We are a start-up selling coastal and border patrol, and two launch customers are waiting for aircraft.
We need an unmanned fixed-wing surveillance aircraft that takes off and lands vertically.

1. Volume: 24 a year. The first two must be with customers' crews eight months after the order.
2. Size and mass: about 6 m span, and 65 kg dry.
3. Payload: 7 kg. This includes our camera turret, which weighs 2.7 kg and has a 146 mm ball and four M4 threads on an 80 mm circle. It must see the horizon all round.
4. Patrol: 12 hours at 25 m/s. Petrol is the only fuel at our sites.
5. Vertical flight: at least 2 minutes per sortie at full load. Losing one lift battery must not bring the aircraft down.
6. Supply: lift batteries at 88.8 V, to suit our site chargers.
7. Loads: 3.8 g in gusts, and touchdown at 1 m/s with lift already cut.
8. Transport: it must come apart to fit a van with a 4 m load bed. Two people with hand tools should rig it in 40 minutes.
9. Weather: 0 to 40 °C and light rain.
10. Safety: a ground hand must be able to cut lift power from outside, at least 350 mm from any turning lift blade.
11. Cost: 45,000 euros to build, without the camera.
12. Maker: a small-series shop for sheet, plastic and machined parts. It lays no composite laminate, and any tooling must pay for itself within the first year's 24 aircraft.

# The design

## What the patrol and the clearing ask for

I size for 100 kg at take-off, with 20 kg of petrol and the full payload. With an assumed lift-to-drag ratio of 12 and a propeller efficiency of 0.7, cruise takes 981 / 12 × 25 / 0.7 = 2.9 kW. Twelve hours is then 35 kWh.

The load cases are hover at 981 N, a 3.8 g gust (3,730 N of lift) and a 1 m/s touchdown without lift.

## Lift and cruise kept apart

| Choice | Taken | Rejected |
|---|---|---|
| Cruise energy | Petrol: 35 kWh at 0.5 kg/kWh is 17.5 kg | Batteries: about 175 kg at 200 Wh/kg |
| Lift | Four fixed rotors, stopped in cruise | Tilting rotors: each pivot carries up to 440 N, and cruise power must pass through a 2.9 kW generator |
| Rotor diameter | 1,016 mm | 800 mm: 1.27 times the power, so 286 A, which passes one battery's 300 A fuse once it sags below about 85 V |
| Tail support | Two booms, which also carry the rotors | One central boom: it would pass through the pusher's disc |

The wing has 3.0 m² of area and a 6 m span. The rotors stand 870 mm either side of the centreline and 1,760 mm apart fore and aft. The loaded balance point is estimated at 90 mm behind the datum, 985 mm ahead of the rear pair. Each front rotor therefore lifts 981 × 985 / 1,760 / 2 = 275 N, and can give 440 N.

## Drives against their loads

| Axis | Needs | Has |
|---|---|---|
| Front rotors | 12.6 N m at 3,640 rpm | 14 N m rated, 20 peak |
| Rear rotors | 10 N m | the same |
| Pusher | 2.9 kW in cruise | 4.7 kW, 6 N m |
| Ailerons, elevator, rudders | 0.8, 1.1 and 0.3 N m at 25 m/s (hinge coefficient 0.3) | 1.6 N m rated, 4 peak |
| Turret lift | 69 N; 261 N held at 3.8 g | 150 N rated, 300 peak, self-locking screw |

The rotors run directly on their motors' bearings. The control surfaces turn in bronze bushes, and their servos work them 1:1 through 32 mm arms. Throttle, pan and tilt come with their own drives.

Hover draws about 225 A. Two 8 Ah packs each have their own fuse, lift switch and leads, but one alone can't yet be relied on for the hover: its current passes the pack's 240 A as the voltage sags.

## A wing without laminate

Carbon sandwich would be lighter, but this shop can't lay it. Aluminium skins of 0.5 mm would weigh about 8.1 kg. Polycarbonate, 1 mm above and 0.75 mm below, weighs 6.3 kg and forms over cheap tools, which also serves the cost and the eight months. It is a soft material, so routed foam webs hold it every 46 mm or closer, except at the aileron servos and the wing tips.

An 80 × 50 × 2 aluminium box carries the centre wing. At the pod it sees about 2,000 N m at 3.8 g. With a section modulus of 8,675 mm³ that is 230 MPa, of a yield of 276, even without help from the skins.

Each outer panel's spar runs on as a tongue, 8 × 43 mm, 400 mm into the centre wing. One plate does both jobs, so there is no spar joint at the root. At the boom rib, 1,065 N × 883 mm / 2,465 mm³ gives 380 MPa, of 503. The tongue is solid there, and its lightening holes start further in, where the moment is lower.

## Legs, turret and pusher under one belly

The front legs are bowed 8 × 112 mm plates. At touchdown each takes about 830 N, by estimate. At its outer screws, where two holes weaken it, that makes 830 × 534 / 1,054 = 420 MPa, of 503.

The rear foot slides 60 mm on a cellular spring. Its share of the touchdown is 20 J of motion plus 24 J of weight over the stroke. The spring stores about 59 J if its force rises evenly.

A fixed turret low enough to see past the belly would stand only 162 mm above the ground. I lower it 100 mm in flight instead, and draw it up to 262 mm for landing.

## Materials and processes for 24 a year

| Pieces | Material | Process and what it asks |
|---|---|---|
| Pod halves, hatches, wing and tail skins, motor housings | PC | Thermoformed; shells parted where they release |
| Control surfaces | PC | Cut from sheet, bent hot round the nose |
| Nose cap, cowl, fins, winglets, covers | PA12 | Powder-printed; no tool for complex shapes |
| Wing cores | Rigid PVC foam | Routed from a flat parting face |
| Pod frames, trays, light ribs | Plywood | Laser-cut, with slots that locate the neighbours |
| Panel spars, loaded ribs, longerons, front legs | 7075-T6 | Laser-cut; legs rolled to 72 mm radius or more |
| Box spar, firewall, front wing frame | 6061-T6 | Sawn or laser-cut |
| Boom tubes | 7075-T6 | Sawn, drilled |
| Front motor yokes | 7075-T6 | Milled |
| Rear motor yokes, which also carry the tail | 6061-T6 | Milled in halves and welded; 7075 welds badly |
| Turret carrier | 5052-H32 | Laser-cut, bent once |
| Fuel tank | HDPE | Rotationally moulded |

Motors, controllers, rotors, engine, servos, turret, batteries, avionics and connectors are bought.

## Petrol, heat and current in one pod

The 27 litre tank (20 kg at 0.74 kg/l) has its own bay. A closed metal frame parts it from the electrics, and a firewall from the engine. Two fans blow through a baffle on to the cylinders, so they are cooled in the hover too. A third fan cools the power unit's heat sink.

Rotor leads run inside wing and booms. Keyed plugs part them at the pod and at the booms. The fuel hose passes the firewall in its own grommet.

## Building it and taking it apart

1. Frames, longerons and the equipment tray go into one pod half, and the other half closes over them. Legs, power tray and tank follow.
2. Ribs are threaded on the box spar, then cores and skins are bonded on.
3. The centre wing is lowered on to the pod and slides 12 mm aft, its two pins into the rear frame.
4. Engine and cowl go on from behind, then booms, tail and outer panels.

In the field, ten bolts hold the large pieces: two for the centre wing, four for the booms, two for the tail and two for the panels. Hatches give access to the batteries and avionics, and round covers to the wing servos. Bare, the hatches' seams would stand up to 0.8 mm open to the rain, so the crew covers them all round, screws included, with 50 mm waterproof tape each time they are closed. The seam under the root fairing is as wide and lies over the bay of the lift switches, so it is taped too, on both sides from the main hatch back to the wing. A roll goes with each aircraft. The tank lifts out once the wing is off.

## Check against the brief

| Need | Verdict |
|---|---|
| 24 a year, first two in eight months | To be tested; mainly the formed skins and the tank need shaped tools |
| Span about 6 m | Met: 6.0 m |
| 65 kg dry | Missed: estimated 73 kg with the harness; the price of building without laminate. Do you accept 73 kg, or shall I work out what bought-in laminate would save and cost? |
| 7 kg payload | Met in lift and turret drive: it is within the 100 kg, and its 69 N compares with 150 N rated. The 4.3 kg besides the turret has no mount in the model yet; that must be drawn, and balance and carrier worked out with it |
| Horizon all round | Missed: the three legs and the pusher's disc cross the view. Do you accept gaps that a change of heading uncovers, or is a clear view worth the mass of a telescopic lift, which lowers the turret past the feet, and the risk of landing on the turret if that lift sticks? |
| 12 hours at 25 m/s | To be tested; 17.5 kg needed of 20 kg for the propeller alone. The generator at its full 500 W would add 3 kg and pass 20 kg, so the real electrical load must be worked out first |
| 2 minutes of vertical flight | Met by calculation: 80% of 16 Ah at 225 A lasts 3.4 minutes |
| One lift battery lost | Missed: 225 A of 240 A at 88.8 V, but the current rises as the remaining pack sags, and passes 240 A below about 83 V. At 3 V a cell, 72 V, it is 225 × 88.8 / 72 = 278 A. Both packs need a continuous rating of at least 280 A, to be confirmed by a discharge test at hover power; it may add mass, and their fit in the cradle must be checked |
| 88.8 V | Met: 24 cells × 3.7 V |
| 3.8 g | To be tested; tongue and box have margin on paper, the joints are unproven |
| 1 m/s touchdown | To be tested |
| 4 m van | Met: a boom with its rotors parked along it is 3.6 m |
| Rigging in 40 minutes | To be tested |
| 0 to 40 °C, light rain | To be tested; controllers are sealed, the hatches and the root fairing taped, motor windings are open |
| Lift stop 350 mm from the blades | Met: about 450 mm |
| 45,000 euros | Not costed; formed skins, printed shells and flat-cut frames serve it. A priced parts list is due before release |
| No laminate; tooling repaid within 24 aircraft | The shop lays no laminate. Payback isn't shown: each tool's price must be set against what it saves on 24 aircraft |

Other weak spots:

- With the turret aboard but no fuel or other payload, the balance moves to about 160 mm behind the datum, near the rear limit. The aircraft must fly with its payload or ballast.
- The turret's carrier ring would be close to yield at 3.8 g if 7 kg were hung on it besides the turret.
- The pod ribs leave only 1.7 mm either side of their bolt holes, and the fin spar ends 9 mm from its screw. The strength of both must be worked out before release; the fit of the wing's floating nuts needs checking on the first aircraft.
- Petrol cracks stressed polycarbonate, and spills run to a drain in the pod's belly. A fuel-proof lining under the tank isn't in the model yet and must be added.

The model below still has the 240 A packs. I won't release it until they are changed, the payload mount and fuel-proof lining are drawn, the open strengths, costs and electrical load are worked out, and you have answered on mass and view.

design.py (build123d, millimetres) builds the pieces and their assembly, and ends with product, the parts list, where each made piece names the folder of its shop programs. Its other words: bodies: what moves as one, the first standing still; joins: how the copies of a body hold; joints: a tree, each at 0 in the pose drawn; stops: copies that meet at the end of a range; loops: pins that close a linkage; springs: their two ends; cables: drawn only; order: each copy with the way it comes from, and how far; show: about six seconds of the product at work; carries: the load of its use; yearly: how many are made in a year; spec: the ratings, loads, sizes and flows of such a product; drives: what moves each axis; tools: tool points with their payload; balances: it walks, flies, swims or balances. Part 1 of 6:

FILE: design.py
"""Lift-and-cruise surveillance aircraft: x to port, y aft, z up."""

import math
from functools import cache

from build123d import *

# The paint is a two-pack polyurethane that petrol doesn't attack, and the pod has it inside too

BOND = 0.15  # glue line
RIM = BOND / 2  # half a glue line, off each of two rims that meet
SEAM, SILL = 0.8, 0.3  # gaps round and under hatches
EDGE_BREAK = 0.3  # on cut plates that are too long for the tumbler
LEAN = 0.03  # draft of the formed hulls at their parting
THIN_PLY, PLY, THICK_PLY = 3, 4, 6
CLEAR = {3: 3.4, 4: 4.5, 5: 5.5, 6: 6.6, 8: 9}
PITCH = {3: 0.5, 4: 0.7, 5: 0.8, 6: 1, 8: 1.25}

# Pod. Rows: y, half width, keel, crown, fullness
POD = ((-1503, 5, 376, 386, 2), (-1499, 15, 366, 396, 2), (-1490, 27, 354, 408, 2), (-1473, 41, 341, 421, 2), (-1450, 54, 330, 435, 2),
       (-1370, 86, 311, 474, 2.1), (-1200, 141, 293, 531, 2.3), (-1000, 190, 279, 576, 2.5), (-850, 216, 272, 596, 2.5),
       (-600, 240, 270, 613, 2.5), (-310, 246, 286, 618, 2.5), (0, 236, 322, 620, 2.5), (270, 206, 363, 614, 2.5), (470, 167, 391, 598, 2.5),
       (620, 130, 405, 576, 2.5), (690, 104, 416, 564, 2.3), (722, 80, 429, 553, 2.1), (738, 56, 444, 540, 2))
POD_STATIONS = (-1400, -1380, -1360, -1340, -1315, -1280, -1240, *range(-1200, -1000, 50), *range(-1000, 400, 60), 425, 460, 490, 515)
NOSE_STATIONS = (-1503, -1499, -1490, -1482, -1473, -1462, -1450, -1435, -1420, -1400, -1380, -1360, -1340)
COWL_STATIONS = (440, 475, 510, 545, 580, 615, 650, 675, 695, 710, 722, 731, 738)
POD_WALL, LIP, LIP_WIDTH, HATCH_WALL = 1.6, 1.6, 20, 1.2
POD_FRONT, POD_REAR, NOSE_WALL = -1370, 470, 2.4
PITOT_Z, PITOT_D, PITOT_LENGTH = 381, 6, 50  # open at the tip only
STATIC_Y, STATIC_TURN, STATIC_LENGTH, STATIC_FLANGE = -1338, -40, 14, (16, 1.5, 0.35)  # a flush port in each side, its crowned flange bonded inside
DECK_Y, DECK_Z, DECK_SLOPE = -325, 545, 7  # the plane of the hatches' lower edges
DECK = Pos(0, DECK_Y, DECK_Z) * Rot(DECK_SLOPE, 0, 0)
MAIN_HATCH, BRIDGE, FRONT_HATCH = (-522, 0), (-580, -522), (-1053, -580)  # along the deck
FAIRING_END, FAIRING_WALL, BRIDGE_WEB = 125, 3.6, (4, 32)
BRIDGE_TAB, TAB_WALL, TAB_PLAY = (-555, -505), 5, 1  # along the deck, behind the bay frame: the bridge laps inside each pod half
HATCH_SCREW_TURN, HATCH_SCREW_EDGE = 62, 10
COWL_SCREW_Y, COWL_SCREW_TURNS = 451, (20, -40)
COWL_WALL, COWL_PLAY, COWL_SLOT, COWL_NOTCH, MUFFLER_WINDOW = 1.8, 0.6, 62, (300, 172), (190, 82)
SCOOP, SCOOP_Y, SCOOP_TURN = (46, 32), (470, 536), -45  # half width and height of each cooling inlet
# In the port side, the switches at the nose and well clear of the rotors: y, turn, bush, body (diameter, length), head
PANEL_PARTS = {"Arming plug": (-1305, -12, 12, (18, 16), (10, 16)), "Ignition switch": (-1262, -12, 12, (26, 22), (5, 14)),
               "Master switch": (-1210, -12, 12, (40, 30), (6, 16)), "Filler": (412, 0, 20, (22, 20), (17, 8))}
DRAIN_X, DRAIN_Y, DRAIN_D = 10, (-660, -162), 5  # at the lowest places of the equipment bay and the tank's bay
VENT_HOLE, VENT_CIRCLE, VENT_Y = 11, 30, (-735, -560)  # grilles in the belly: the power unit's cooling air comes in at the first, and leaves by the second

# Pod structure
BAY_FRAME_Y, LEG_FRAME_TOP, FRAME_BAND, FRAME_SILL = -883, 548, 30, 400
LONGERON, LONGERON_Z = (4, 14), 520  # one longeron along the keel, one in each side
WING_FRAME, WING_FRAME_Y = (2, 3), (-170, 366)  # they stand ahead of and behind the tank
DRAG_BEAM, DRAG_BEAM_HALF, DRAG_BEAM_BEVEL, DRAG_BEAM_HOLE = (30, 40, 2), 226, 38, 8  # an angle across the front wing frame, from longeron to longeron
DRAG_SCREW_X, DRAG_SCREW_Y, DRAG_TAB = 210, (-181, -193), 8
DOUBLER_WALL, DOUBLER_FLANGE, DOUBLER_SCREW, DOUBLER_TURNS, DOUBLER_WINDOW = 2, (3, 14), 10, (-65, -28), (16, 26)  # flange: thickness, and depth under the pod's outside
RAIL, RAIL_WALL, RAIL_X, RAIL_TOP, RAIL_FRONT, RAIL_ACCESS = 15, 1.5, 95, 385, BAY_FRAME_Y - THICK_PLY / 2, 8.5
CLINCH_HOLE, ANCHOR_NECK, ANCHOR_HOLE, ANCHOR_LUG = 5.4, 6, 6.3, 16  # self-clinching and bonded nuts M4
WING_NUT_HOLE, WING_NUT = 8.7, (14, 5)  # floating clinch nuts M6
TRAY_Y, TRAY_WIDTH, TRAY_SCREW_Y = (-845, -402), 300, (-620, -410, -832)
POWER_TRAY, POWER_TRAY_SCREW_Y = 118, (-380, -278)  # between the leg frames
TRAY_TOP = RAIL_TOP + PLY
FIREWALL_Y, FIREWALL, FIREWALL_TOP = 466, 3, 582  # y of its rear face
TANK = ((-154.2, 195, 327, 554, 3), (95, 180, 360, 554, 3), (349.7, 138, 398, 554, 3))
TANK_WALL, TANK_EDGE, INLET, OUTLET, BREATHER, PORT_D = 3, 15, (70, 490), (-70, 450), (45, 520), 20
SADDLE, SADDLE_Y, SADDLE_RISE, TANK_PAD, TOP_PAD_Y = 20, (-90, 95, 280), 70, (56, 100, 15), 55  # sponge, which takes up the tank's scatter and swelling
HOSE_D, FILL_HOSE_D, MAST, MAST_Y, MAST_FLANGE = 4, 10, (6, 40), -161, (18, 1.5)  # the breather's mast stands out under the belly
ENGINE_DUCT, DUCT_D = ((-215, 490), (-160, 490)), 25  # way of the engine's leads through the wing frames

# Legs: corners of the front leg's middle line (x, z) and its inner bend radii
LEG_Y, LEG_WIDTH, LEG_PLATE = -329, 112, 8
LEG_LINE = ((5, 327), (215, 327), (578, 233), (654, 125), (654, 0))
LEG_RADII = (9 * LEG_PLATE, 200, 9 * LEG_PLATE)  # the hard plate bears no tighter bend
LEG_WINDOW = ((38, 23), (88, 8))  # x and radius of its ends, between the screws
LEG_SCREWS = [(x, s * 38) for x in (35, 120) for s in (-1, 1)]
LEG_UNDERSIDE = LEG_LINE[0][1] - LEG_PLATE / 2
LEG_SLOT, LEG_SLOT_CORNER, LEG_PLAY, LEG_RISE = LEG_WIDTH + 8, 4, 1.5, 16  # the leg rises about 4 for each g of a landing
BEARER, BEARER_PLATE, TENON, TENON_PITCH = (270, 124), 10, 50, 150
BEARER_WINDOW, BEARER_END = ((55, 15), (100, 25)), 100
LEG_FRAME_Y = [LEG_Y + s * (BEARER[1] + THICK_PLY) / 2 for s in (-1, 1)]
FOOT, FOOT_CORNER, FOOT_Y, SOLE = (50, 100, 60), 3, 698, 6
ANKLE, LEG_ROOT, LEG_WALL, LEG_RIB = (20.5, 45), (16, 49), 2, 3  # half thickness and half chord at its two ends
KNEE_Z, KNEE_RADIUS, LEG_SLOPE, LEG_TOP = 228, 64, 43, 410
# The foot slides up the fin against a cellular spring, which two stop pins hold preloaded with a little more than the standing load
STROKE, FOOT_PLAY, CUFF_WALL, CUFF_TOP = 60, 0.4, 2.5, 140
ANKLE_Z = SOLE + STROKE
LEG_SPRING, LEG_SPRING_FREE, SPRING_BORE = (32, 128), 160, 36  # diameter and fitted length
LEG_STOP, LEG_STOP_Y, LEG_STOP_Z = (6, 40), 28, 76
STRUT_PLATE, STRUT_ROOM, STRUT_Z, STRUT_TENON = 12, 0.9, (399, 429), (407, 421)  # the fin's spar, in firewall and wing frame; the room takes the plate's scatter
STRUT_WIDTH, STRUT_SPAN, STRUT_SOCKET, STRUT_CHORD = (26, 40), (-14, 260), 70, 10  # at tip and root, which lie so far up the slope from the knee
STRUT_SLOPE, STRUT_LUG, STRUT_SCREW_Z = 41.5, 10, (440, 454)  # it passes under the engine's baffle

# Wing. A section's side is given by how full it is at the nose and at the tail
WING_Z, WING_TE, SKIN, LOWER_SKIN = 588, 518, 1, 0.75  # the wing's lower skins work in tension, and are thinner
WING_SKIN = {1: SKIN, -1: LOWER_SKIN}
BREAK_X, PANEL_LENGTH, DIHEDRAL = 900, 1900, 2.5
APEX_Y, APEX_ROUND, CENTRE_SWEEP, TIP_LE = -356, 130, 0.308, 210
UPPER, ROOT_UPPER, LOWER = (0.19, 0.235), (0.13, 0.24), (0.085, 0.03)
CENTRE = Pos(0, 0, WING_Z)
PANEL, PANEL_SEAM = Pos(BREAK_X + 2.6, 0, WING_Z) * Rot(0, -DIHEDRAL, 0), 1  # the skins stay apart when the wing bends
WINGLET_RUN, WINGLET_RADIUS, WINGLET_BEND, WINGLET_BLADE = 12, 60, 56, 264
WINGLET_KNEE, WINGLET_TIP, SPIGOT = (257, 537), (585, 669), 20  # leading and trailing edge
WINGLET_WALL, WINGLET_HOLLOW = 2.2, (0.04, 0.86)  # shares of the chord

# Wing structure
BOX, BOX_WALL, BOX_CORNER, BOX_Y, BOX_Z, BOX_BOND = (80, 50), 2, 1, 140, 16.5, 0.2  # the centre wing's spar, and its torque tube from pod to booms
BOX_END, STOP_PIN = BREAK_X - 0.5, (4, 12)
POD_RIB, SOCKET_RIB, BOOM_RIB, TRUSS_BAR = 10, 10, 15, 5  # each is threaded on the box by a closed eye
SPAR_Y, SPAR_Z, SPAR_PLATE, SPAR_WALL = 250, 16.2, 8, 1
TONGUE, TONGUE_DEPTH, SPAR_TIP = 400, 43, (7, 16)  # tip: height of its middle, depth
TONGUE_HOLE, TONGUE_HOLE_X, SPAR_WINDOWS = 22, range(560, 720, 38), (330, 1170, 12, 16)  # windows: start, end, count, post
LOCK_X, LOCK_SEAT, LOCK_DEPTH, LOCK_THREAD = 525, SPAR_Z - 26, 16, 13
LUG_X, LUG_Z, LUG_LENGTH, LUG_EDGE, LUG_PLAY = 115, (549, 556), 15, 10, 1.5
WING_PIN, WING_PIN_COLLAR, WING_PIN_PROUD = (6, 14), (10, 1.2), 11.5  # its collar lies between lug and frame, so it can leave neither
WING_SLIDE = 12  # the wing slides aft, its pins into the rear frame, until its front lugs meet the drag beam
DRAG_BEAM_Y = WING_FRAME_Y[0] - WING_FRAME[0] / 2
LUG_Y = (DRAG_BEAM_Y - DRAG_BEAM[2] - LUG_LENGTH / 2, WING_FRAME_Y[1] - WING_FRAME[1] / 2 - LUG_PLAY - LUG_LENGTH / 2)
END_RIB_X, ROOT_RIB_X, SHORT_RIB_Y = BREAK_X - THICK_PLY / 2, BREAK_X + 7, 232
PINS, PIN_D, PLUG_Y = ((-25, 9), (350, 13)), 8, 41
PIN_BUSH, PIN_SEAT = 12, (18, (ROOT_RIB_X - THICK_PLY / 2 - BREAK_X) / 2)  # the flanges of two bushes meet round each pin, and seat the panel ahead of and behind its spar
PLUG, SOCKET_BACK, PLUG_BACK = (26, 12), -16, 22  # the connectors at the wing's and the tail's field joints
WING_SOCKET_X, WING_SOCKET_Y, WING_SOCKET_Z, WING_PLUG = 149, (-235, -205), 546, (44, 34, 32)  # the connectors between pod and wing
BOOM_PLUG_Y, BOOM_PLUG_D, BOOM_PLUG_DEPTH = (20, 62), 25, 12  # and between wing and boom, one for each rotor
HARNESS_Z, HARNESS_TOP = 9, 14
HARDPOINT, HARDPOINT_Y, HARDPOINT_THREAD = (36, 20, 3), (-35, 320), 20  # a boom's saddles: width, length, cheeks beside the rib
CORE_Z, CORE_WEB, CORE_PITCH, CORE_CORNER, CORE_NOSE, CORE_TAIL = 2, 3, 46, 6.5, (4, 14), 495  # the rigid foam cores part at CORE_Z
CENTRE_BAYS, PANEL_BAYS, RIB_ROOM = (320, 690, 848), (30, 400, 1000, 1560), 14  # their cross webs, besides those at the ribs

# Control surfaces share one profile, horn, servo and pushrod
FLAP_CHORD, FLAP_NOSE, FLAP_WALL, COVE = 85, 11.2, 0.75, 6.5
FLAP_RIB_END, FLAP_RIB_PITCH = 66, 180  # each is one skin, wrapped round its ribs and bonded shut at the trailing edge
HINGE_D, BUSH_D, BUSH_LENGTH, DRIVE_PIN_Y, DRIVE_PIN_D, FLAP_PLAY, FLAP_BOND = 6, 8, 4, 28, 4, 0.5, 0.2
COVE_WEB = 14  # from a hinge to the web that closes wing or tailplane ahead of it
SERVO_RIB, HORN_PLATE, ARM, LINK = 3, 3, 32, 110
HORN_X = SERVO_RIB / 2 + FLAP_PLAY
SERVO, SERVO_SCREWS, ARM_X, ARM_SLOT = (40, 20, 38), [(y, z) for y in (-14, 34) for z in (-5, 5)], 14, (7, 34)  # standard servo bay, screws on 48 x 10
SERVO_WELL, SERVO_WELL_AT, COVER_SCREWS, COVER_GAP, COVER_WALL = 72, (38, 10), ((12, -26), (64, 46)), 0.4, 1.2  # from the servo's shaft
AILERON_X, AILERON_LENGTH, AILERON_Z, AILERON_SERVO_RISE = 1272, 500, 7, 4
AILERON_BAY = (AILERON_X - HORN_X - AILERON_LENGTH - FLAP_PLAY, AILERON_X + HORN_X + HORN_PLATE + AILERON_LENGTH + FLAP_PLAY)
AILERON_Y = WING_TE - FLAP_CHORD
BAY_CORNER = 2.5

# Booms. Housing rows: y, half depth, both sides, fullness
BOOM_X, BOOM_Z = 870, 540
BOOM_D, BOOM_WALL, TAIL_BOOM_D, TAIL_BOOM_WALL, TAIL_BOOM_END = 60, 1.5, 60, 1, 2400
FRONT_ROTOR_Y, REAR_ROTOR_Y, SEEN_ROTOR_ANGLE = -685, 1075, -37
HOUSING_WALL = 1
FRONT_HOUSING = tuple((y, h, -w, w, n) for y, h, w, n in ((-750, 32, 97, 4), (-722, 32, 97, 4), (-640, 32, 93, 4), (-550, 32, 74, 3.4),
                      (-470, 31.8, 50, 2.6), (-410, 31.5, 31.5, 2), (-390, 31.5, 31.5, 2), (-360, 31.5, 31.5, 2)))
REAR_HOUSING = tuple((y, h, -w, w, n) for y, h, w, n in ((745, 31.5, 31.5, 2), (775, 31.5, 31.5, 2), (795, 31.5, 31.5, 2), (870, 32, 57, 3.4), (975, 32, 88, 4.8),
                     (1080, 32, 97, 5), (1190, 32, 89, 4.6), (1335, 32, 59, 2.8), (1450, 31.5, 31.5, 2), (1470, 31.5, 31.5, 2), (1500, 31.5, 31.5, 2)))
FRONT_HOUSING_Y, REAR_HOUSING_Y = (-722, -390), (775, 1470)
WELL_RADIUS, WELL_TIP_Y, WELL_TIP, REAR_WELL = 76, -484, 10, 340
YOKE_RADIUS, YOKE_DEPTH, YOKE_WALL, YOKE_END, YOKE_END_WALL, YOKE_CORNER = 79, 40, 3, 66, 10, 8.5
YOKE_REACH = 215  # rotor axis to the tube
YOKE_SCREWS, PLUG_HOLE = [(sx * 16, sz * 11) for sx in (-1, 1) for sz in (-1, 1)], 22
YOKE_PINS, YOKE_PIN, CLOCK_PIN, CLOCK_PIN_AT = [(0, -16), (0, 16)], (4, 12), (4, 8), 25  # they set the yoke on its plug, and the plug in its tube
# The rear yoke carries the tail: a ring of two closed box beams, welded from an upper and a lower half along its neutral plane
RING_DEPTH, RING_WIDTH, RING_END, RING_WALL, RING_PLATE, RING_CORNER = 48, 176, 78, 2, 3, 3.2
RING_WELL, RING_BAY, BAY_RADIUS = (WELL_RADIUS + 1.5, REAR_WELL / 2 + 1.5), 54, 6.5  # its inner wall stands just behind the housing's opening
SPIDER_HUB, SPIDER_BORE, SPIDER_ARM, SPIDER_BAR, SPIDER_LEDGE = 84, 32, 20, 20, 1  # the seats of motor and controller, across the lower half
TAIL_LEAD_HOLE, TAIL_LEAD_Y_IN, TAIL_LEAD_Z = 10, 191, -8  # the tail's leads pass the rear motor inside one of the beams
PLUG_LENGTH, PLUG_FLANGE, PLUG_END, PLUG_WALL, PLUG_BOND = 40, 2, 10, 2.5, 0.2
SLEEVE_D, SLEEVE_FLANGE, SLEEVE_PILOT = 12, (18, 3), 4
BOOM_Y = (FRONT_ROTOR_Y + YOKE_REACH + PLUG_FLANGE, REAR_ROTOR_Y - YOKE_REACH - PLUG_FLANGE)
TAIL_BOOM_Y = REAR_ROTOR_Y + YOKE_REACH + PLUG_FLANGE
MOTOR_D, MOTOR_CIRCLE, MOTOR_HUB, HUB_CIRCLE, HUB_PILOT = 147.5, 60, 72, 32, 12  # base: four M5; hub: four M4 round a pilot
MOTOR_Z = YOKE_WALL - YOKE_DEPTH / 2
ESC, ESC_Y, ESC_EARS, VENT_D, VENT_PITCH = (40, 76, 22), 144, 50, 25, 40
MOTOR_OUTLET, BELL_RIM, PHASE_PLUG, PHASE_PLUG_SEAT = (26, 78, 8), 12, (30, 14, 14), 4  # the phase leads leave the motor in a rigid sleeve
ROTOR_HUB, CLAMP_PLATE = (52, 18), 3
# Blade rows: radius, chord, angle, thickness
LIFT_BLADE = ((14, 36, 4, 13), (45, 42, 12, 12), (90, 70, 19, 10), (150, 90, 18, 8.5), (220, 86, 14, 7), (310, 70, 10, 5.5), (400, 51, 8, 4), (470, 34, 6.5, 2.8), (508, 18, 6, 1.6))
PUSHER_BLADE = ((14, 34, 8, 18), (45, 38, 30, 15), (90, 48, 27, 10), (140, 52, 19, 8), (200, 46, 14, 6), (260, 34, 11, 4), (305, 16, 9, 2))

# Tail. The fin's x runs up its span from the boom, its z inboard
FIN_CANT, FIN_SPAN, FIN_SWEEP, KEEL_SPAN = 14, 372, 40, 145
FIN_ROOT, FIN_KEEL, FIN_TOP_LE, FIN_FOIL = (2310, 2727), (2484, 2724), 2725, (0.13, 0.104)
FIN_TOP = (FIN_TOP_LE, FIN_ROOT[1] + FIN_SPAN * math.tan(math.radians(FIN_SWEEP)))
FIN = Pos(BOOM_X, 0, BOOM_Z) * Rot(0, -90 - FIN_CANT, 0)
FIN_WALL, FIN_SOCKET, FIN_BOLT_Y, FIN_BOLT_BOSS, BULKHEAD = 1.4, (2296, 2535), 2360, 13, 7
FIN_ROOT_WALL, FIN_HOLLOW = 1.6, (0.015, 0.95)  # the hollow in shares of the chord
RUDDER_START, RUDDER_LENGTH = 75, 320
RUDDER = Pos(RUDDER_START, FIN_ROOT[1] + (RUDDER_START * math.sin(math.radians(FIN_SWEEP)) - FLAP_CHORD) / math.cos(math.radians(FIN_SWEEP)), 0) * Rot(0, 0, FIN_SWEEP) * Rot(0, 180, 0)
FIN_SPAR_Y, FIN_SPAR_D, FIN_SPAR = -40, 16, (-372, 110)  # from the rudder's hinge
FIN_PIN_Y, FIN_PIN, FIN_SCREW_X, FIN_SCREW_GRIP = -190, (6, 24), 101, 20  # the blade comes off its root
FIN_LEAD_Y, FIN_TOP_LEAD_Y = -150, FIN_TOP_LE + 85
CORNER_RADIUS, TAIL_LE, TAIL_TE, TAIL_FOIL = 88, 2785, 3075, (0.16, 0.136)
CORNER_END = Pos(FIN_SPAN, 0, CORNER_RADIUS) * Rot(0, FIN_CANT - 90, 0) * Pos(0, 0, -CORNER_RADIUS)
TAIL_HALF, _, TAIL_Z = (FIN * CORNER_END).position
TAIL = Pos(0, 0, TAIL_Z)
ELEVATOR_Y = TAIL_TE - FLAP_CHORD
ELEVATOR_X = -HORN_PLATE / 2
ELEVATOR_LENGTH = TAIL_HALF - FLAP_PLAY - ELEVATOR_X - HORN_X - HORN_PLATE
ELEVATOR_COVE = 9  # leaves the loaded elevator 3 to bend
TAIL_SPAR_LENGTH = round(2 * TAIL_HALF) + 10
TAIL_SPAR_Y, TAIL_SPAR_D, TAIL_RIB_X, TAIL_LEAD_Y, TAIL_NOSE = 2838, 20, (230, 460), 2925, 16

# Engine
CRANK_Z, ISOLATOR, ENGINE_PLATE, STANDOFF = 492, (20, 20), 5, (12, 50)
ISOLATORS = [(sx * 62, sz * 46) for sx in (-1, 1) for sz in (-1, 1)]
ENGINE_SCREWS = [(sx * 40, sz * 40) for sx in (-1, 1) for sz in (-1, 1)]  # four M6 on an 80 square
BAFFLE, BAFFLE_PLAY, BAFFLE_HOLE, FAN, FAN_X, FAN_SCREWS = 1.5, 4, 80, (60, 38), 80, [(sx * 25, sz * 25) for sx in (-1, 1) for sz in (-1, 1)]
SEAL_GRIP, SEAL_WALL, SEAL_SQUEEZE, DRIVER_HOLE = 4, 1.2, 0.4, 12  # the seal round the baffle's edge
SHIELD, SHIELD_SKIRT, SHIELD_SPOKE, FAN_HUB, FAN_THREAD = 1.5, 8, 2, 32, 10
BELLY_PLATE, BELLY_PLAY = (POD_REAR + 2, 574), 0.4  # the rear leg's flange closes the cowl's slot to behind the baffle
ENGINE_Y = FIREWALL_Y + ISOLATOR[1] + ENGINE_PLATE + STANDOFF[1] + BAFFLE
CYLINDER_Y, PUSHER_Y, PUSHER_HUB, PUSHER_CIRCLE, PUSHER_PILOT = 75, 228, (50, 24), 34, 10  # from the engine's flange
EXHAUST_SCREWS = [(sx * 60, CYLINDER_Y + sy * 25) for sx in (-1, 1) for sy in (-1, 1)]
EXHAUST_Z, INTAKE_Z, THROTTLE_SCREW = -35, 36, 26
THROTTLE_BORE, THROTTLE_Z, THROTTLE_TOP, DUCT_SCREW_X = 22, INTAKE_Z + 16, 13, 28
INTAKE_NECK, INTAKE_NECK_Z, INTAKE_FLAT, INTAKE_WALL, INTAKE_EAR = 26, 69, (44, 13), 1.5, 3  # the duct from the filter, ahead of the baffle, to the throttle
FILTER, FILTER_NECK = (40, 34), 12
TRIGGER, TRIGGER_Y, PICK_UP, PICK_UP_GAP, PICK_UP_SCREWS = (46, 6), 163, (12, 46, 8), 1, (135, 151)  # a notched wheel on the crankshaft, and its Hall sensor
PICK_UP_Z, HEAD_X, HEAD_PROBE_Y = TRIGGER[0] / 2 + PICK_UP_GAP, 98, CYLINDER_Y - 15
FIREWALL_HOLES, FUEL_HOLE, GROMMET_D = ((-84, 553), (-48, 561), (48, 561)), (-115, 549), 20

# Turret and equipment
# The turret is drawn up into the belly for take-off and landing; lowered, its lenses stand under the keel and see the horizon all round
TURRET_Y, TURRET_Z, TURRET_D, TURRET_CIRCLE, TURRET_WELL, TURRET_TOP, TURRET_PILOT = -1010, 335, 146, 80, 156, 113, 24  # flange: four M4 round a pilot
TURRET_TILT = [-30, 120]  # from 30 above the horizon to 30 past straight down
DAMPER, DAMPER_SQUARE, TURRET_PLATE = (15, 20), 104, 3
CARRIER_PLATE, CARRIER_RING, CARRIER_NECK, CARRIER_BEND = 5, (118, 150), 56, 7
CARRIER_BLEND = 18  # from the carrier's neck into its ring
LIFT_STROKE, LIFT_BODY, LIFT_END, LIFT_MOTOR, LIFT_SCREW_Z = 100, (40, 20), 6, (24, 42), (362, 452)
CARRIAGE, CARRIAGE_Z, CARRIAGE_SCREWS = (50, 30, 36), 472, [(sx * 15, sz * 10) for sx in (-1, 1) for sz in (-1, 1)]  # width, face from the frame, length
LIFT_FACE, LIFT_SCREWS = BAY_FRAME_Y - THICK_PLY / 2, [(x, z) for x in (-12, 12) for z in LIFT_SCREW_Z]
LEAD_WINDOW, LEAD_WINDOW_X, LEAD_WINDOW_Z = 54, 58, 425  # in the bay frame, either side of the lift
PACK, PACK_X, PACK_Y, STRAP, CRADLE, CRADLE_WALL, CRADLE_EAR = (130, 191, 78), 68, -515, (25, 1.5), 16, 2.5, 3
PACK_PLUG, PACK_PLUG_AT, PACK_PLUG_NOSE = (50, 26, 24), (40, 66), (38, 16, 14)
BUS_Y, BUS_ROWS, BUS_BAR, BUS_BASE, BUS_PITCH, BUS_SCREW_X = -332, (-28, 0, 30), (162, 16, 6), (176, 82, 8), 20, 75  # rows: minus, plus, the fuses' posts
BUS_TOP, BUS_COVER, BUS_COVER_Z, FUSE_BLADE = BUS_BASE[2] + BUS_BAR[2], 2, 26, 1
LUGS, LUG_REACH, LUG_PALM = {"Pack lug": (15, 13, 22), "Cable lug": (13, 9.5, 18), "Small lug": (11, 5.5, 14)}, 18, 1.5  # palm, barrel, height
BOARD, BOARD_AT, BOARD_SPACER = (80, 160, 1.6), (88, -730), 8
BOARD_HOLES = [(sx * 35, sy * 75) for sx in (-1, 1) for sy in (-1, 0, 1)]
BOARD_PLUGS = {"supply": (-20, 58), "controller": (-20, 0), "switch": (-26, -46), "ignition": (-26, -60)}
BOARD_OUTPUTS = {name: (22, 14 * k - 65) for k, name in enumerate(("starboard front rotor", "starboard rear rotor", "starboard aileron", "starboard rudder", "elevator",
                                                                 "throttle", "port front rotor", "port rear rotor", "port aileron", "port rudder"))}
RANGEFINDER_X, RANGEFINDER_HOLE = -55, 20
SINK_AT, SINK_BASE, SINK_FIN, SINK_FINS, SINK_PITCH = (-42, VENT_Y[0]), (84, 110, 3), (1.2, 24), 8, 8.4  # under the power unit, its fins through the tray
SINK_SCREWS = [(x, y) for x in (-37, 37) for y in (-45, 45)]
SINK_FAN, SINK_FAN_SCREWS, SINK_FAN_EAR, CHIMNEY_WALL, CHIMNEY_FOOT = (40, 28), [(-16, -16), (16, 16)], 4, 1.6, (43, 56)  # foot: bore, flange
SINK_FAN_TOP = TRAY_TOP - SINK_FIN[1] - 1.5
# Boxed units: what is bought, size, grams
UNITS = {
    "Flight controller": ("flight controller 5 V 3 W with gyroscopes, accelerometers, barometer, airspeed sensor and an open-drain RUN output", (94, 44, 31), 110),
    "Power unit": ("starter-generator power unit 500 W, cooled through its base, with starter interlock, two 24-cell chargers with balancing, and separate converters 12 V 8 A, 12 V 8 A, 8 V 25 A and 5 V 3 A", (110, 66, 35), 420),
    "Lift switch": ("solid-state battery switch 150 V 300 A with precharge, powered by its own pack, on while its 12 V arming loop is closed", (70, 42, 22), 200),
    "Supply fuse": ("bolt-in fuse 15 A 125 V in a covered holder", (50, 24, 18), 35),
    "Fuse block": ("covered fuse block 12 V with two diode-coupled inputs and seven electronic fuses, 1 to 5 A", (92, 32, 22), 55),
    "Data radio": ("telemetry and control radio 12 V 6 W with antenna", (80, 50, 20), 110),
    "Transponder": ("mode S transponder 12 V 2 W with antenna", (70, 45, 18), 70),
    "Backup battery": ("backup battery 7.4 V 3 Ah with protection and thermistor", (100, 35, 25), 170),
    "Rangefinder": ("laser rangefinder 5 V 1 W", (40, 30, 30), 40),
    "Satellite receiver": ("satellite receiver 5 V 1 W with antenna and compass", (60, 50, 16), 50),
    "Engine controller": ("fuel injection control unit 12 V 5 W with crank and head temperature inputs, and injector, spark, pump and fan outputs", (64, 44, 22), 110),
    "Ignition box": ("twin ignition module 8 V 6 W", (64, 40, 24), 160),
    "Fuel pump": ("fuel pump 12 V 10 W with filter and 3 bar regulator", (60, 30, 30), 180),
}
# Where they sit on tray (x, y), bay frame and firewall (x, z) and deck frame, and how they are turned
ON_TRAY = (("Flight controller", 24, -735, 90), ("Supply fuse", -124, -655, 90), ("Supply fuse", -124, -712, 90), ("Fuse block", -124, -790, 90))
ON_SINK = (("Power unit", 0, 0, 90),)
ON_POWER_TRAY = (("Lift switch", -128, LEG_Y, 90), ("Lift switch", 128, LEG_Y, 90))
ON_BAY_FRAME = (("Data radio", -130, 430, 0), ("Transponder", 130, 430, 180), ("Backup battery", 84, 335, 0), ("Rangefinder", RANGEFINDER_X, 305, 0))
ON_FIREWALL = (("Engine controller", -100, CRANK_Z, 90), ("Ignition box", 100, CRANK_Z, 90), ("Fuel pump", -140, CRANK_Z, 90))  # under the cowl
EARED, UNIT_EAR = [unit[0] for unit in ON_FIREWALL], 3
ON_DECK = (("Satellite receiver", 0, FRONT_HATCH[0] + 68, 180),)  # with the only compass, far from the lift current

# How the long printed pieces are turned to lie in the powder bed
NEST = {"winglet": (75, -75, 60), "fin root": (145, 50, 80), "fin": (5, 50, 140), "bridge": (115, -30, 55), "fairing": (50, -5, 95)}

CUT, KEEP = Mode.SUBTRACT, Mode.INTERSECT
FAR = 4000
WIDE = (-FAR / 2, FAR / 2)
X, Y, Z = Vector(1, 0, 0), Vector(0, 1, 0), Vector(0, 0, 1)


# ---- Plain features

def brick(x, y, z):
    return Solid.make_box(x[1] - x[0], y[1] - y[0], z[1] - z[0], Plane((x[0], y[0], z[0])))


def block(x, y, z, mode=Mode.ADD, at=Location()):
    add(at * brick(x, y, z), mode=mode)


def cylinder(start, end, d):
    way = Vector(end) - Vector(start)
    return Solid.make_cylinder(d / 2, way.length, Plane(start, z_dir=way))


def barrel(start, end, d, mode=Mode.ADD, at=Location()):
    add(at * cylinder(start, end, d), mode=mode)


def both(size):
    return -size / 2, size / 2


def ring_of(d, count):
    return [(d / 2 * math.cos(a := math.radians(360 * (k + 0.5) / count)), d / 2 * math.sin(a)) for k in range(count)]


def holes(points, d):
    with Locations(*points):
        Circle(d / 2, mode=CUT)


def slot(a, b, width, mode=Mode.ADD):
    SlotCenterPoint((Vector(a) + Vector(b)) / 2, b, width, mode=mode)


def windows(start, end, count, post, middle, depth):
    """A row of lightening slots along a spar; middle and depth are functions of the place."""
    step = (end - start) / count
    for k in range(count):
        a, b = start + k * step + post / 2, start + (k + 1) * step - post / 2
        h = min(depth(a), depth(b))
        slot((a + h / 2, middle(a + h / 2)), (b - h / 2, middle(b - h / 2)), h, CUT)


def smooth(points):
    return Edge.make_spline([Vector(p) for p in points], parameters=list(range(len(points))))


def closed(*edges):
    """A wire of edges that run one after the other, with straight lines across the gaps."""
    out = []
    for edge, after in zip(edges, edges[1:] + edges[:1]):
        out.append(edge)
        if (edge @ 1 - after @ 0).length > 1e-5:
            out.append(Edge.make_line(edge @ 1, after @ 0))
    return Wire(out)


def belted(circles):
    """The outline round a row of circles (y, radius) on the y axis."""
    right = []
    for (y0, r0), (y1, r1) in zip(circles, circles[1:]):
        s = (r0 - r1) / (y1 - y0)
        right += [Vector(r * math.sqrt(1 - s * s), y + r * s) for y, r in ((y0, r0), (y1, r1))]
    flip = lambda p: Vector(-p.X, p.Y)
    (y0, r0), (y1, r1) = circles[0], circles[-1]
    return Face(closed(Edge.make_three_point_arc(flip(right[0]), (0, y0 - r0), right[0]), Edge.make_three_point_arc(right[-1], (0, y1 + r1), flip(right[-1]))))


def nested(name, shape, side=1):
    with BuildPart() as piece:
        add(Rot(*NEST[name]) * shape)
        if side < 0:
            mirror(about=Plane.YZ, mode=Mode.REPLACE)
    return piece.part


def mirrored(shape):
    with BuildPart() as piece:
        add(mirror(shape, about=Plane.YZ, mode=Mode.PRIVATE))
    return piece.part


# ---- Hulls: pod, tank and motor housings, parted at x = 0

@cache
def row_at(rows, y):
    """The row at y, on curves that pass through the given rows without overshoot."""
    k = min(max(sum(r[0] <= y for r in rows) - 1, 0), len(rows) - 2)
    step = lambda j: rows[j + 1][0] - rows[j][0]
    rate = lambda j, i: (rows[j + 1][i] - rows[j][i]) / step(j)

    def slope(j, i):
        if j in (0, len(rows) - 1):
            return rate(min(j, len(rows) - 2), i)
        p, q, a, b = rate(j - 1, i), rate(j, i), 2 * step(j) + step(j - 1), step(j) + 2 * step(j - 1)
        return (a + b) / (a / p + b / q) if p * q > 0 else 0

    t, h = (y - rows[k][0]) / step(k), step(k)
    return [(1 + 2 * t) * (1 - t) ** 2 * rows[k][i] + t * (1 - t) ** 2 * h * slope(k, i) + t * t * (3 - 2 * t) * rows[k + 1][i] + t * t * (t - 1) * h * slope(k + 1, i) for i in range(1, 5)]


def hull_spot(rows, y, turn):
    """The outside at y, from turn -90 (keel) through 0 (widest) to 90 (crown)."""
    half, low, high, n = row_at(rows, y)
    c, s = math.cos(math.radians(turn)), math.sin(math.radians(turn))
    r = (abs(c) ** n + abs(s) ** n) ** (-1 / n)
    return Vector(half * r * c, y, (low + high) / 2 + (high - low) / 2 * r * s - LEAN * half * r * abs(c) * s**3)


def hull_normal(rows, y, turn):
    along = hull_spot(rows, y + 0.1, turn) - hull_spot(rows, y - 0.1, turn)
    return along.cross(hull_spot(rows, y, turn + 0.1) - hull_spot(rows, y, turn - 0.1)).normalized()


def hull_point(rows, y, turn, inset=0.0):
    n = hull_normal(rows, y, turn)
    flat = Vector(n.X, 0, n.Z)
    return hull_spot(rows, y, turn) - flat * (inset / flat.dot(flat))


TURNS = [-90 + 7.5 * k for k in range(25)]


def outline(points):
    """Both sides of a section from its port points, keel to crown."""
    return closed(smooth(points), smooth([Vector(-p.X, p.Y, p.Z) for p in points[::-1]]))


@cache
def hull(rows, stations, inset=0.0):
    return Solid.make_loft([outline([hull_point(rows, y, t, inset) for t in TURNS]) for y in stations])


def half_section(rows, y, inset, skirt, turns=TURNS):
    """One side of a section; a skirt carries it on past the parting."""
    points = [hull_point(rows, y, t, inset) for t in turns]
    ends = [Vector(-skirt, y, p.Z + math.copysign(2 * LEAN * skirt, t) * bool(t)) for p, t in ((points[-1], turns[-1]), (points[0], turns[0]))]
    return closed(smooth(points), Edge.make_line(*ends))


@cache
def half_hull(rows, stations, inset=0.0, skirt=0.0):
    return Solid.make_loft([half_section(rows, y, inset, skirt) for y in stations])


def solve(f, low, high):
    """Where f changes its sign between low and high."""
    sign = f(low) > 0
    for _ in range(22):
        mid = (low + high) / 2
        low, high = (mid, high) if (f(mid) > 0) == sign else (low, mid)
    return low


def pod_width(y, z, inset=0.0):
    return hull_point(POD, y, solve(lambda t: hull_point(POD, y, t, inset).Z - z, -90, 90), inset).X


def on_pod(y, turn, depth=0.0, side=1):
    """A place on the pod's outside, z pointing out of it."""
    n = hull_normal(POD, y, turn)
    p = hull_spot(POD, y, turn) - n * depth
    return Location(Plane((side * p.X, p.Y, p.Z), z_dir=(side * n.X, n.Y, n.Z)))


def deck_height(y):
    return DECK_Z + (y - DECK_Y) * math.tan(math.radians(DECK_SLOPE))


def along_deck(point):
    return (DECK.inverse() * Pos(point)).position.Y


def hatch_screws(edge, inward, depth=0.0):
    """The two screws at one end of a hatch."""
    y = solve(lambda y: along_deck(hull_spot(POD, y, HATCH_SCREW_TURN)) - edge - inward * HATCH_SCREW_EDGE, -1450, 0)
    return [on_pod(y, HATCH_SCREW_TURN, depth, side) for side in (1, -1)]


# ---- Aerofoils: the mould line lies one skin inside the outside

def depth(le, te, foil, y):
    """Height of the mould line over the chord plane at y."""
    chord = te - le - SKIN
    s = min(max((y - le - SKIN) / chord, 0), 1)
    return chord * math.sqrt(s) * (1 - s) * (foil[0] * (1 - s) + foil[1] * s) + 0.1 * s


def foil_points(le, te, foil, out):
    """One side from nose to tail, out outside the mould line."""
    spot = lambda u: Vector(y := le + SKIN + u * u * (te - le - SKIN), depth(le, te, foil, y))
    points = [Vector(le + SKIN - out, 0)]
    for k in range(1, 20):
        way = (spot(k / 20 + 1e-4) - spot(k / 20 - 1e-4)).normalized()
        points.append(spot(k / 20) + Vector(-way.Y, way.X) * out)
    return points + [spot(1) + Vector(0, out)]


def under(points):
    return [Vector(p.X, -p.Y) for p in points]


def foil(le, te, upper, lower, out=SKIN):
    """The whole outside of a section, in the plane x = 0."""
    return Plane.YZ * closed(smooth(foil_points(le, te, upper, out)), smooth(under(foil_points(le, te, lower, out))[::-1]))


def foil_inside(le, te, upper, lower, inset, start, end):
    """What lies inset inside the mould line from y = start to end, flat."""
    u0, u1 = (math.sqrt(y - le) for y in (start, end))
    ys = [le + (u0 + (u1 - u0) * k / 12) ** 2 for k in range(13)]
    side = lambda f: [Vector(y, depth(le, te, f, y) - inset * math.hypot(1, depth(le, te, f, y + 1) - depth(le, te, f, y))) for y in ys]
    return closed(smooth(side(upper)), smooth(under(side(lower))[::-1]))


def foil_room(le, te, upper, lower, wall, start, end):
    """The hollow of a printed section, between two shares of its chord."""
    return Plane.YZ * foil_inside(le, te, upper, lower, wall - SKIN, le + start * (te - le), le + end * (te - le))


def mix(a, b, t):
    return tuple(p + (q - p) * t for p, q in zip(a, b))


def centre_le(x):
    return APEX_Y + CENTRE_SWEEP * math.hypot(x, APEX_ROUND)


def centre_row(x):
    return centre_le(x), WING_TE, mix(UPPER, ROOT_UPPER, (centre_le(BREAK_X) - centre_le(x)) / (centre_le(BREAK_X) - centre_le(0))), LOWER


def panel_row(x):
    return centre_le(BREAK_X) + (TIP_LE - centre_le(BREAK_X)) * x / PANEL_LENGTH, WING_TE, UPPER, LOWER


def tail_row(x=0):
    return TAIL_LE, TAIL_TE, TAIL_FOIL, TAIL_FOIL


def fin_row(x):
    return *(mix(FIN_ROOT, FIN_TOP, x / FIN_SPAN) if x >= 0 else mix(FIN_ROOT, FIN_KEEL, -x / KEEL_SPAN)), FIN_FOIL, FIN_FOIL


CENTRE_STATIONS, PANEL_STATIONS = tuple(range(-BREAK_X, BREAK_X + 1, 75)), (0, PANEL_LENGTH / 2, PANEL_LENGTH)


def skin(row, stations, side, faces=(SKIN, 0)):
    """The upper (side 1) or lower skin, lofted through its sections."""
    wires = []
    for x in stations:
        le, te, *foils = row(x)
        outer, inner = (foil_points(le, te, foils[side < 0], out) for out in faces)
        if side < 0:
            outer, inner = under(outer), under(inner)
        wires.append(Plane.YZ.offset(x) * closed(smooth(outer), smooth(inner[::-1])))
    return Solid.make_loft(wires, ruled=len(wires) == 2) & brick(both(2 * FAR), both(2 * FAR), sorted((side * RIM, side * 200)))


def wing_underside(x, y):
    le, te, _, lower = centre_row(x)
    return WING_Z - LOWER_SKIN - depth(le, te, lower, y)


def cover_screws(row, x, y, out=SKIN):
    """Places on a lower skin round the servo at (x, y), z pointing out of it."""
    low = lambda x, y: Vector(x, y, -depth(*row(x)[:2], row(x)[3], y))
    normal = lambda x, y: (low(x, y + 1) - low(x, y - 1)).cross(low(x + 1, y) - low(x - 1, y)).normalized()
    return [Location(Plane(low(x + a, y + b) + normal(x + a, y + b) * out, z_dir=normal(x + a, y + b))) for a, b in COVER_SCREWS]


def tube(d, wall, start, end):
    with BuildPart() as piece:
        with BuildSketch(Plane.XY.offset(start)):
            Circle(d / 2)
            if wall:
                Circle(d / 2 - wall, mode=CUT)
        extrude(amount=end - start)
    return piece.part


def plate(sketch, thickness):
    """A flat piece, centred on z = 0."""
    with BuildPart() as piece:
        extrude(sketch, amount=thickness / 2, both=True, dir=(0, 0, 1))
    return piece.part


# ---- Pod

@cache
def pod_edge():
    """The pod halves' upper edge (y, z): along the deck, then just under the wing."""
    below = lambda y: solve(lambda z: z + 1.2 - min(wing_underside(pod_width(y, z, inset), y) for inset in (0, POD_WALL)), 540, 590)
    meet = solve(lambda y: deck_height(y) - below(y), -250, -60)
    return [(POD_FRONT - 10, deck_height(POD_FRONT - 10)), (meet, deck_height(meet))] + [(y, below(y)) for y in range(-80, POD_REAR + 11, 80)]


def under_pod(x, y):
    """A place on the belly, z pointing down."""
    return Pos(hull_spot(POD, y, solve(lambda t: hull_spot(POD, y, t).X - x, -90, 0))) * Rot(180, 0, 0)


MAST_AT = on_pod(MAST_Y, solve(lambda turn: hull_spot(POD, MAST_Y, turn).X - BREATHER[0], -90, 0))


def pod_holes(side):
    """Drilled holes of one pod half, as on the port half: place and diameter."""
    found = [(on_pod(COWL_SCREW_Y, turn), ANCHOR_HOLE) for turn in COWL_SCREW_TURNS] + [(on_pod(STATIC_Y, STATIC_TURN), PITOT_D + 0.2)]
    found += [(under_pod(DRAIN_X, y), DRAIN_D) for y in DRAIN_Y]
    if side > 0:
        return found + [(on_pod(y, turn), d + 0.2) for y, turn, d, *_ in PANEL_PARTS.values()] + [(MAST_AT, MAST[0] + 0.2)]
    found += [(under_pod(x - SINK_AT[0], middle + y), VENT_HOLE) for middle in VENT_Y for x, y in [(0, 0)] + ring_of(VENT_CIRCLE, 6)]
    return found + [(under_pod(-RANGEFINDER_X, BAY_FRAME_Y - THICK_PLY / 2 - UNITS["Rangefinder"][1][2] / 2), RANGEFINDER_HOLE)]


def leg_slot():
    with BuildSketch() as opening:
        with Locations((LEG_Y, LEG_UNDERSIDE - LEG_PLAY)):
            RectangleRounded(LEG_SLOT, LEG_PLAY + LEG_PLATE + LEG_RISE, LEG_SLOT_CORNER, align=(Align.CENTER, Align.MIN))
    return opening.face()


@cache
def pod_shell():
    """A pod half as formed and trimmed."""
    with BuildPart() as half:
        add(half_hull(POD, POD_STATIONS))
        with BuildSketch(Plane.YZ.offset(RIM)):
            Polygon((POD_FRONT, 200), (POD_REAR, 200), (POD_REAR, 700), (POD_FRONT, 700), align=None)
            Polygon(*pod_edge(), (POD_REAR + 10, 800), (POD_FRONT - 10, 800), align=None, mode=CUT)
            add(leg_slot(), mode=CUT)
        extrude(amount=400, mode=KEEP)
        add(half_hull(POD, POD_STATIONS, POD_WALL, 8), mode=CUT)
        barrel((0, TURRET_Y, 250), (0, TURRET_Y, 340), TURRET_WELL, CUT)
    return half.part


@cache
def make_pod_half(side):
    with BuildPart() as half:
        add(pod_shell())
        add([place * cylinder((0, 0, -6), (0, 0, 6), d) for place, d in pod_holes(side)], mode=CUT)
    return half.part if side > 0 else mirrored(half.part)


def deck_part(span, inset=0.0, sill=0.0):
    """The pod above the deck between two places along it."""
    return hull(POD, POD_STATIONS, inset) & (DECK * brick(both(600), span, (sill, 200)))


def hatch_places(span, depth=0.0):
    return hatch_screws(span[0], 1, depth) + hatch_screws(span[1], -1, depth)


@cache
def make_hatch(span):
    with BuildPart() as shell:
        add(deck_part((span[0] + SEAM, span[1] - SEAM), POD_WALL - HATCH_WALL, SILL))
        add(hull(POD, POD_STATIONS, POD_WALL), mode=CUT)
        add([place * cylinder((0, 0, -4), (0, 0, 4), CLEAR[4]) for place in hatch_places(span)], mode=CUT)
    with BuildPart() as hatch:
        add(DECK.inverse() * shell.part)
    return hatch.part


def insert_bosses(places):
    add([place * cylinder((0, 0, -11), (0, 0, -POD_WALL - 1), 11) for place in places])
    add([place * cylinder((0, 0, -9.5), (0, 0, 0), 5) for place in places], mode=CUT)

LIP_TOP, LIP_BOTTOM = POD_WALL + BOND, POD_WALL + BOND + LIP


@cache
def make_nose_cap():
    with BuildPart() as cap:
        add(hull(POD, NOSE_STATIONS))
        with BuildSketch(Plane.YZ):
            seam, lean = POD_FRONT - 0.3, 100 * math.tan(math.radians(DECK_SLOPE))
            Polygon((seam, 200), (-1200, 200), (-1200, 600), (seam - lean, deck_height(seam) + 100), (seam, deck_height(seam)), align=None)
        extrude(amount=200, both=True, mode=CUT)
        add(hull(POD, NOSE_STATIONS[6:], LIP_TOP) & brick(both(300), (-1400, POD_FRONT + LIP_WIDTH), (250, 550)))
        add(hull(POD, NOSE_STATIONS[2:] + (-1320,), LIP_BOTTOM), mode=CUT)
        add(hull(POD, NOSE_STATIONS[3:10], NOSE_WALL), mode=CUT)
        insert_bosses(hatch_screws(FRONT_HATCH[0], 1))
        barrel((0, POD[0][0] - 5, PITOT_Z), (0, POD[0][0] + 25, PITOT_Z), PITOT_D + 0.2, CUT)
    return cap.part


@cache
def bridge_shape():
    with BuildPart() as bridge:
        add(deck_part(BRIDGE, sill=RIM))
        add(deck_part((BRIDGE[0] - LIP_WIDTH, BRIDGE[1] + LIP_WIDTH), LIP_TOP, SILL))
        add(hull(POD, POD_STATIONS, LIP_BOTTOM), mode=CUT)
        tabs = hull(POD, POD_STATIONS, LIP_TOP) & (DECK * brick(both(600), BRIDGE_TAB, both(2 * LIP_WIDTH)))
        add(tabs - hull(POD, POD_STATIONS[8:16], LIP_TOP + TAB_WALL))
        web = deck_part([sum(BRIDGE) / 2 + s for s in both(BRIDGE_WEB[0])], LIP_TOP, BOND)
        add(web - hull(POD, POD_STATIONS[8:16], BRIDGE_WEB[1]))
        insert_bosses(hatch_screws(BRIDGE[0], -1) + hatch_screws(BRIDGE[1], 1))
    return bridge.part


@cache
def make_hatch_bridge():
    return nested("bridge", bridge_shape())


def fairing_edge(turn):
    """Where the fairing has thinned to a blunt edge on the wing's nose."""
    over = lambda p: p.Z - WING_Z - SKIN - depth(*centre_row(p.X)[:3], p.Y)
    p = hull_point(POD, solve(lambda y: over(hull_point(POD, y, turn, 1.4)), -310, -200), turn, 1.4)
    return Vector(p.X, p.Y, WING_Z + 4)


@cache
def fairing_shape():
    edge = [fairing_edge(turn) for turn in range(58, 90, 8)]
    edge += [fairing_edge(90)] + [Vector(-p.X, p.Y, p.Z) for p in edge[::-1]]
    with BuildPart() as fairing:
        add(deck_part((0, FAIRING_END), sill=SEAM))
        add(deck_part((-LIP_WIDTH, 10), LIP_TOP, SEAM))
        add(hull(POD, POD_STATIONS, FAIRING_WALL), mode=CUT)
        wing = lambda gap: Solid.make_loft([Pos(x, 0, 0) * foil(*centre_row(x), SKIN + gap) for x in CENTRE_STATIONS[7:-7]])
        add(CENTRE * wing(0.2), mode=CUT)
        add(CENTRE * (wing(SEAM) & brick(both(FAR), both(FAR), (-50, 8))), mode=CUT)
        extrude(Face(closed(smooth(edge), Edge.make_line(edge[-1] + (0, 90), edge[0] + (0, 90)))), amount=40, dir=(0, 0, 1), mode=CUT)
        insert_bosses(hatch_screws(0, -1))
    return fairing.part


@cache
def make_root_fairing():
    return nested("fairing", fairing_shape())


def scoop(side, inset):
    """A hood that faces forward and sinks into the cowl's lower side."""
    n = hull_normal(POD, SCOOP_Y[0], SCOOP_TURN)
    middles = [hull_point(POD, y, SCOOP_TURN, sunk) for y, sunk in zip(SCOOP_Y, (0, SCOOP[1] + 1))]
    return Solid.make_loft([Wire([Edge.make_ellipse(SCOOP[0] - inset, SCOOP[1] - inset, Plane((side * p.X, p.Y, p.Z), (side * n.Z, 0, -n.X), (0, 1, 0)))]) for p in middles])


@cache
def make_cowl():
    with BuildPart() as cowl:
        add(hull(POD, COWL_STATIONS, -COWL_PLAY - COWL_WALL))
        for side in (1, -1):
            add(scoop(side, 0))
            add(scoop(side, COWL_WALL), mode=CUT)
        add(hull(POD, COWL_STATIONS, -COWL_PLAY), mode=CUT)
        with BuildSketch(Plane.XY.offset(550)) as notch:  # round the wing's trailing edge
            Polygon(*[(s * w / 2, y) for s, w, y in ((-1, COWL_NOTCH[0], 400), (1, COWL_NOTCH[0], 400), (1, COWL_NOTCH[1], WING_TE + 2), (-1, COWL_NOTCH[1], WING_TE + 2))], align=None)
            fillet(notch.vertices(), 6)
        extrude(amount=80, mode=CUT)
        with BuildSketch(Plane.XY.offset(350)) as opening:  # the hot muffler stands in the open, where the cooling air leaves
            with Locations((0, ENGINE_Y + CYLINDER_Y)):
                Rectangle(*MUFFLER_WINDOW)
                Rectangle(COWL_SLOT, 200, align=(Align.CENTER, Align.MAX))
            fillet(opening.vertices(), 12)
        extrude(amount=100, mode=CUT)
        for turn in COWL_SCREW_TURNS:
            for side in (1, -1):
                barrel((0, 0, -2), (0, 0, 5), CLEAR[4], CUT, on_pod(COWL_SCREW_Y, turn, 0, side))
    return cowl.part


def frame_face(rows, y, thickness, inset, pick=min):
    """A hull's section as a flat face (x, z) that fits over a plate's whole thickness."""
    middle = Vector(0, sum(row_at(rows, y)[1:3]) / 2)
    flat = lambda p: Vector(p.X, p.Z)
    return Face(outline([pick((flat(hull_point(rows, y + s, t, inset)) for s in both(thickness)), key=lambda p: (p - middle).length) for t in TURNS]))


def cut_above(z):
    with Locations((0, z)):
        Rectangle(FAR, FAR, align=(Align.CENTER, Align.MIN), mode=CUT)


def rail_holes():
    with Locations(*[(x, RAIL_TOP - RAIL / 2) for x in both(2 * RAIL_X)]):
        Rectangle(RAIL + 0.2, RAIL + 0.2, mode=CUT)


def keel_height(y):
    return hull_point(POD, y, -90, POD_WALL + BOND).Z


def side_width(y):
    return min(pod_width(y, LONGERON_Z + z, POD_WALL + 0.1) for z in both(LONGERON[0]))


def longeron(edge, start, end, way):
    """A flat strip along the pod's inside."""
    points = [Vector(y := start + (end - start) * k / 24, edge(y)) for k in range(25)]
    return Face(closed(smooth(points), smooth([p + (0, way * LONGERON[1]) for p in points[::-1]])))


@cache
def make_keel_longeron():  # it runs on under the rear leg's strut to the firewall
    with BuildSketch() as strip:
        add(longeron(keel_height, BAY_FRAME_Y - THICK_PLY / 2, FIREWALL_Y - FIREWALL - RIM, 1))
        cut_above(STRUT_Z[0] - 0.5)
    return plate(strip.sketch, LONGERON[0])


@cache
def make_side_longeron():  # with a tab for the drag beam
    tab = (DRAG_BEAM_Y - DRAG_BEAM[0], DRAG_BEAM_Y - 0.5)
    with BuildSketch() as strip:
        add(longeron(side_width, LEG_FRAME_Y[0] - THICK_PLY / 2, FIREWALL_Y, -1))
        inner, outer = DRAG_SCREW_X - DRAG_TAB, side_width(DRAG_BEAM_Y) - LONGERON[1] / 2
        Polygon((tab[0] - outer + inner, outer), (tab[0], inner), (tab[1], inner), (tab[1], outer), align=None)
        holes([(y, DRAG_SCREW_X) for y in DRAG_SCREW_Y], CLEAR[4])
    return plate(strip.sketch, LONGERON[0])


DRAG_BEAM_Z = LONGERON_Z + LONGERON[0] / 2
DRAG_SCREWS = [(x, DRAG_BEAM_Y - y) for x in both(2 * DRAG_SCREW_X) for y in DRAG_SCREW_Y]


@cache
def make_drag_beam():  # takes the wing's fore-and-aft load from its bolts to the longerons; its y points forward
    width, height, wall = DRAG_BEAM
    top = DRAG_BEAM_HALF - height * math.tan(math.radians(DRAG_BEAM_BEVEL))
    with BuildPart() as beam:
        with BuildSketch(Plane.YZ):
            Polygon((0, 0), (width, 0), (width, wall), (wall, wall), (wall, height), (0, height), align=None)
        extrude(amount=DRAG_BEAM_HALF, both=True)
        with BuildSketch(Plane.XZ):
            Polygon((-DRAG_BEAM_HALF, 0), (DRAG_BEAM_HALF, 0), (top, height), (-top, height), align=None)
        extrude(amount=width, both=True, mode=KEEP)
        for x in both(2 * LUG_X):
            barrel((x, 0, LUG_Z[0] - DRAG_BEAM_Z), (x, wall, LUG_Z[0] - DRAG_BEAM_Z), DRAG_BEAM_HOLE, CUT)
        for x, y in DRAG_SCREWS:
            barrel((x, y, 0), (x, y, wall), CLEAR[4], CUT)
    return beam.part


DOUBLER_Y = (WING_FRAME_Y[1] + WING_FRAME[1] / 2, FIREWALL_Y - FIREWALL)


def doubler_screws(k, sides=(1, -1)):
    """Places (x, z) in the rear wing frame (k = 0) or the firewall."""
    return [(side * p.X, p.Z) for side in sides for p in (hull_point(POD, DOUBLER_Y[k], turn, DOUBLER_SCREW) for turn in DOUBLER_TURNS)]


@cache
def doubler_shape():  # lines the pod's tail from keel to side longeron, and is the flange of rear wing frame and firewall
    (front, rear), (flange, deep), stations = DOUBLER_Y, DOUBLER_FLANGE, POD_STATIONS[-7:]
    keel, top = LONGERON[0] / 2 + BOND, LONGERON_Z - LONGERON[0] / 2 - BOND
    with BuildPart() as doubler:
        add(hull(POD, POD_STATIONS, LIP_TOP) & brick((keel, FAR), DOUBLER_Y, (0, top)))
        add(hull(POD, stations, LIP_TOP + DOUBLER_WALL) & brick(WIDE, (front + flange, rear - flange), (0, top - DOUBLER_WALL)), mode=CUT)
        add(hull(POD, stations, deep), mode=CUT)
        for k, way in enumerate((1, -1)):
            for x, z in doubler_screws(k, (1,)):
                barrel((x, DOUBLER_Y[k], z), (x, DOUBLER_Y[k] + 10 * way, z), 11.5)
                barrel((x, DOUBLER_Y[k], z), (x, DOUBLER_Y[k] + 8.5 * way, z), 5, CUT)
        block(both(STRUT_PLATE + 2), WIDE, (STRUT_Z[0] - 0.5, FAR), CUT)
        nut = Plane(on_pod(COWL_SCREW_Y, COWL_SCREW_TURNS[1], POD_WALL + 2))
        with BuildSketch(Plane(nut.origin, Y, (nut.z_dir.X, 0, nut.z_dir.Z))):  # a window for the cowl's nut, square to the wall
            with Locations((-ANCHOR_LUG / 2, 0)):
                RectangleRounded(DOUBLER_WINDOW[0] + ANCHOR_LUG, DOUBLER_WINDOW[1], 4)
        extrude(amount=9, both=True, mode=CUT)
    return doubler.part


@cache
def make_tail_doubler(side):  # the port one is cut out for the filler
    if side < 0:
        return mirrored(doubler_shape())
    filler = on_pod(*PANEL_PARTS["Filler"][:2], POD_WALL + 10).position
    with BuildPart() as doubler:
        add(doubler_shape())
        barrel(filler - X * 15, filler + X * 40, 36, CUT)
    return doubler.part


def longeron_notches(y, thickness, keel=True, sides=True):
    if keel:
        with Locations((0, max(keel_height(y + s) for s in both(thickness)) + LONGERON[1] + 0.1)):
            Rectangle(LONGERON[0] + 0.2, 40, align=(Align.CENTER, Align.MAX), mode=CUT)
    if sides:
        with Locations(*[(x, LONGERON_Z) for x in both(2 * (min(side_width(y + s) for s in both(thickness)) - LONGERON[1] - 0.1 + 20))]):
            Rectangle(40, LONGERON[0] + 0.2, mode=CUT)


def strut_slot(low, high):
    with Locations((0, (low + high) / 2)):
        Rectangle(STRUT_PLATE + STRUT_ROOM, high - low + 0.2, mode=CUT)


def unit_screws(name, x, y, turn):
    reach = UNITS[name][1][0] / 2 + (5 if name in EARED else -8)
    return [(x + s * reach * math.cos(math.radians(turn)), y + s * reach * math.sin(math.radians(turn))) for s in (-1, 1)]


def unit_holes(units, d=CLEAR[3]):
    holes([p for unit in units for p in unit_screws(*unit)], d)


def under_deck(y):
    return deck_height(y - THICK_PLY / 2) - PLY / math.cos(math.radians(DECK_SLOPE)) - 0.05


@cache
def make_bay_frame():
    with BuildSketch() as frame:
        add(frame_face(POD, BAY_FRAME_Y, THICK_PLY, POD_WALL + BOND))
        cut_above(under_deck(BAY_FRAME_Y))
        rail_holes()
        longeron_notches(BAY_FRAME_Y, THICK_PLY, sides=False)
        holes([(x, LEAD_WINDOW_Z) for x in both(2 * LEAD_WINDOW_X)], LEAD_WINDOW)
        holes([(-150, 368), (150, 372)], 50)
        holes([(-LEAD_WINDOW_X, 352)], 44)
        holes(LIFT_SCREWS, CLEAR[4])
        unit_holes(ON_BAY_FRAME)
    return plate(frame.sketch, THICK_PLY)
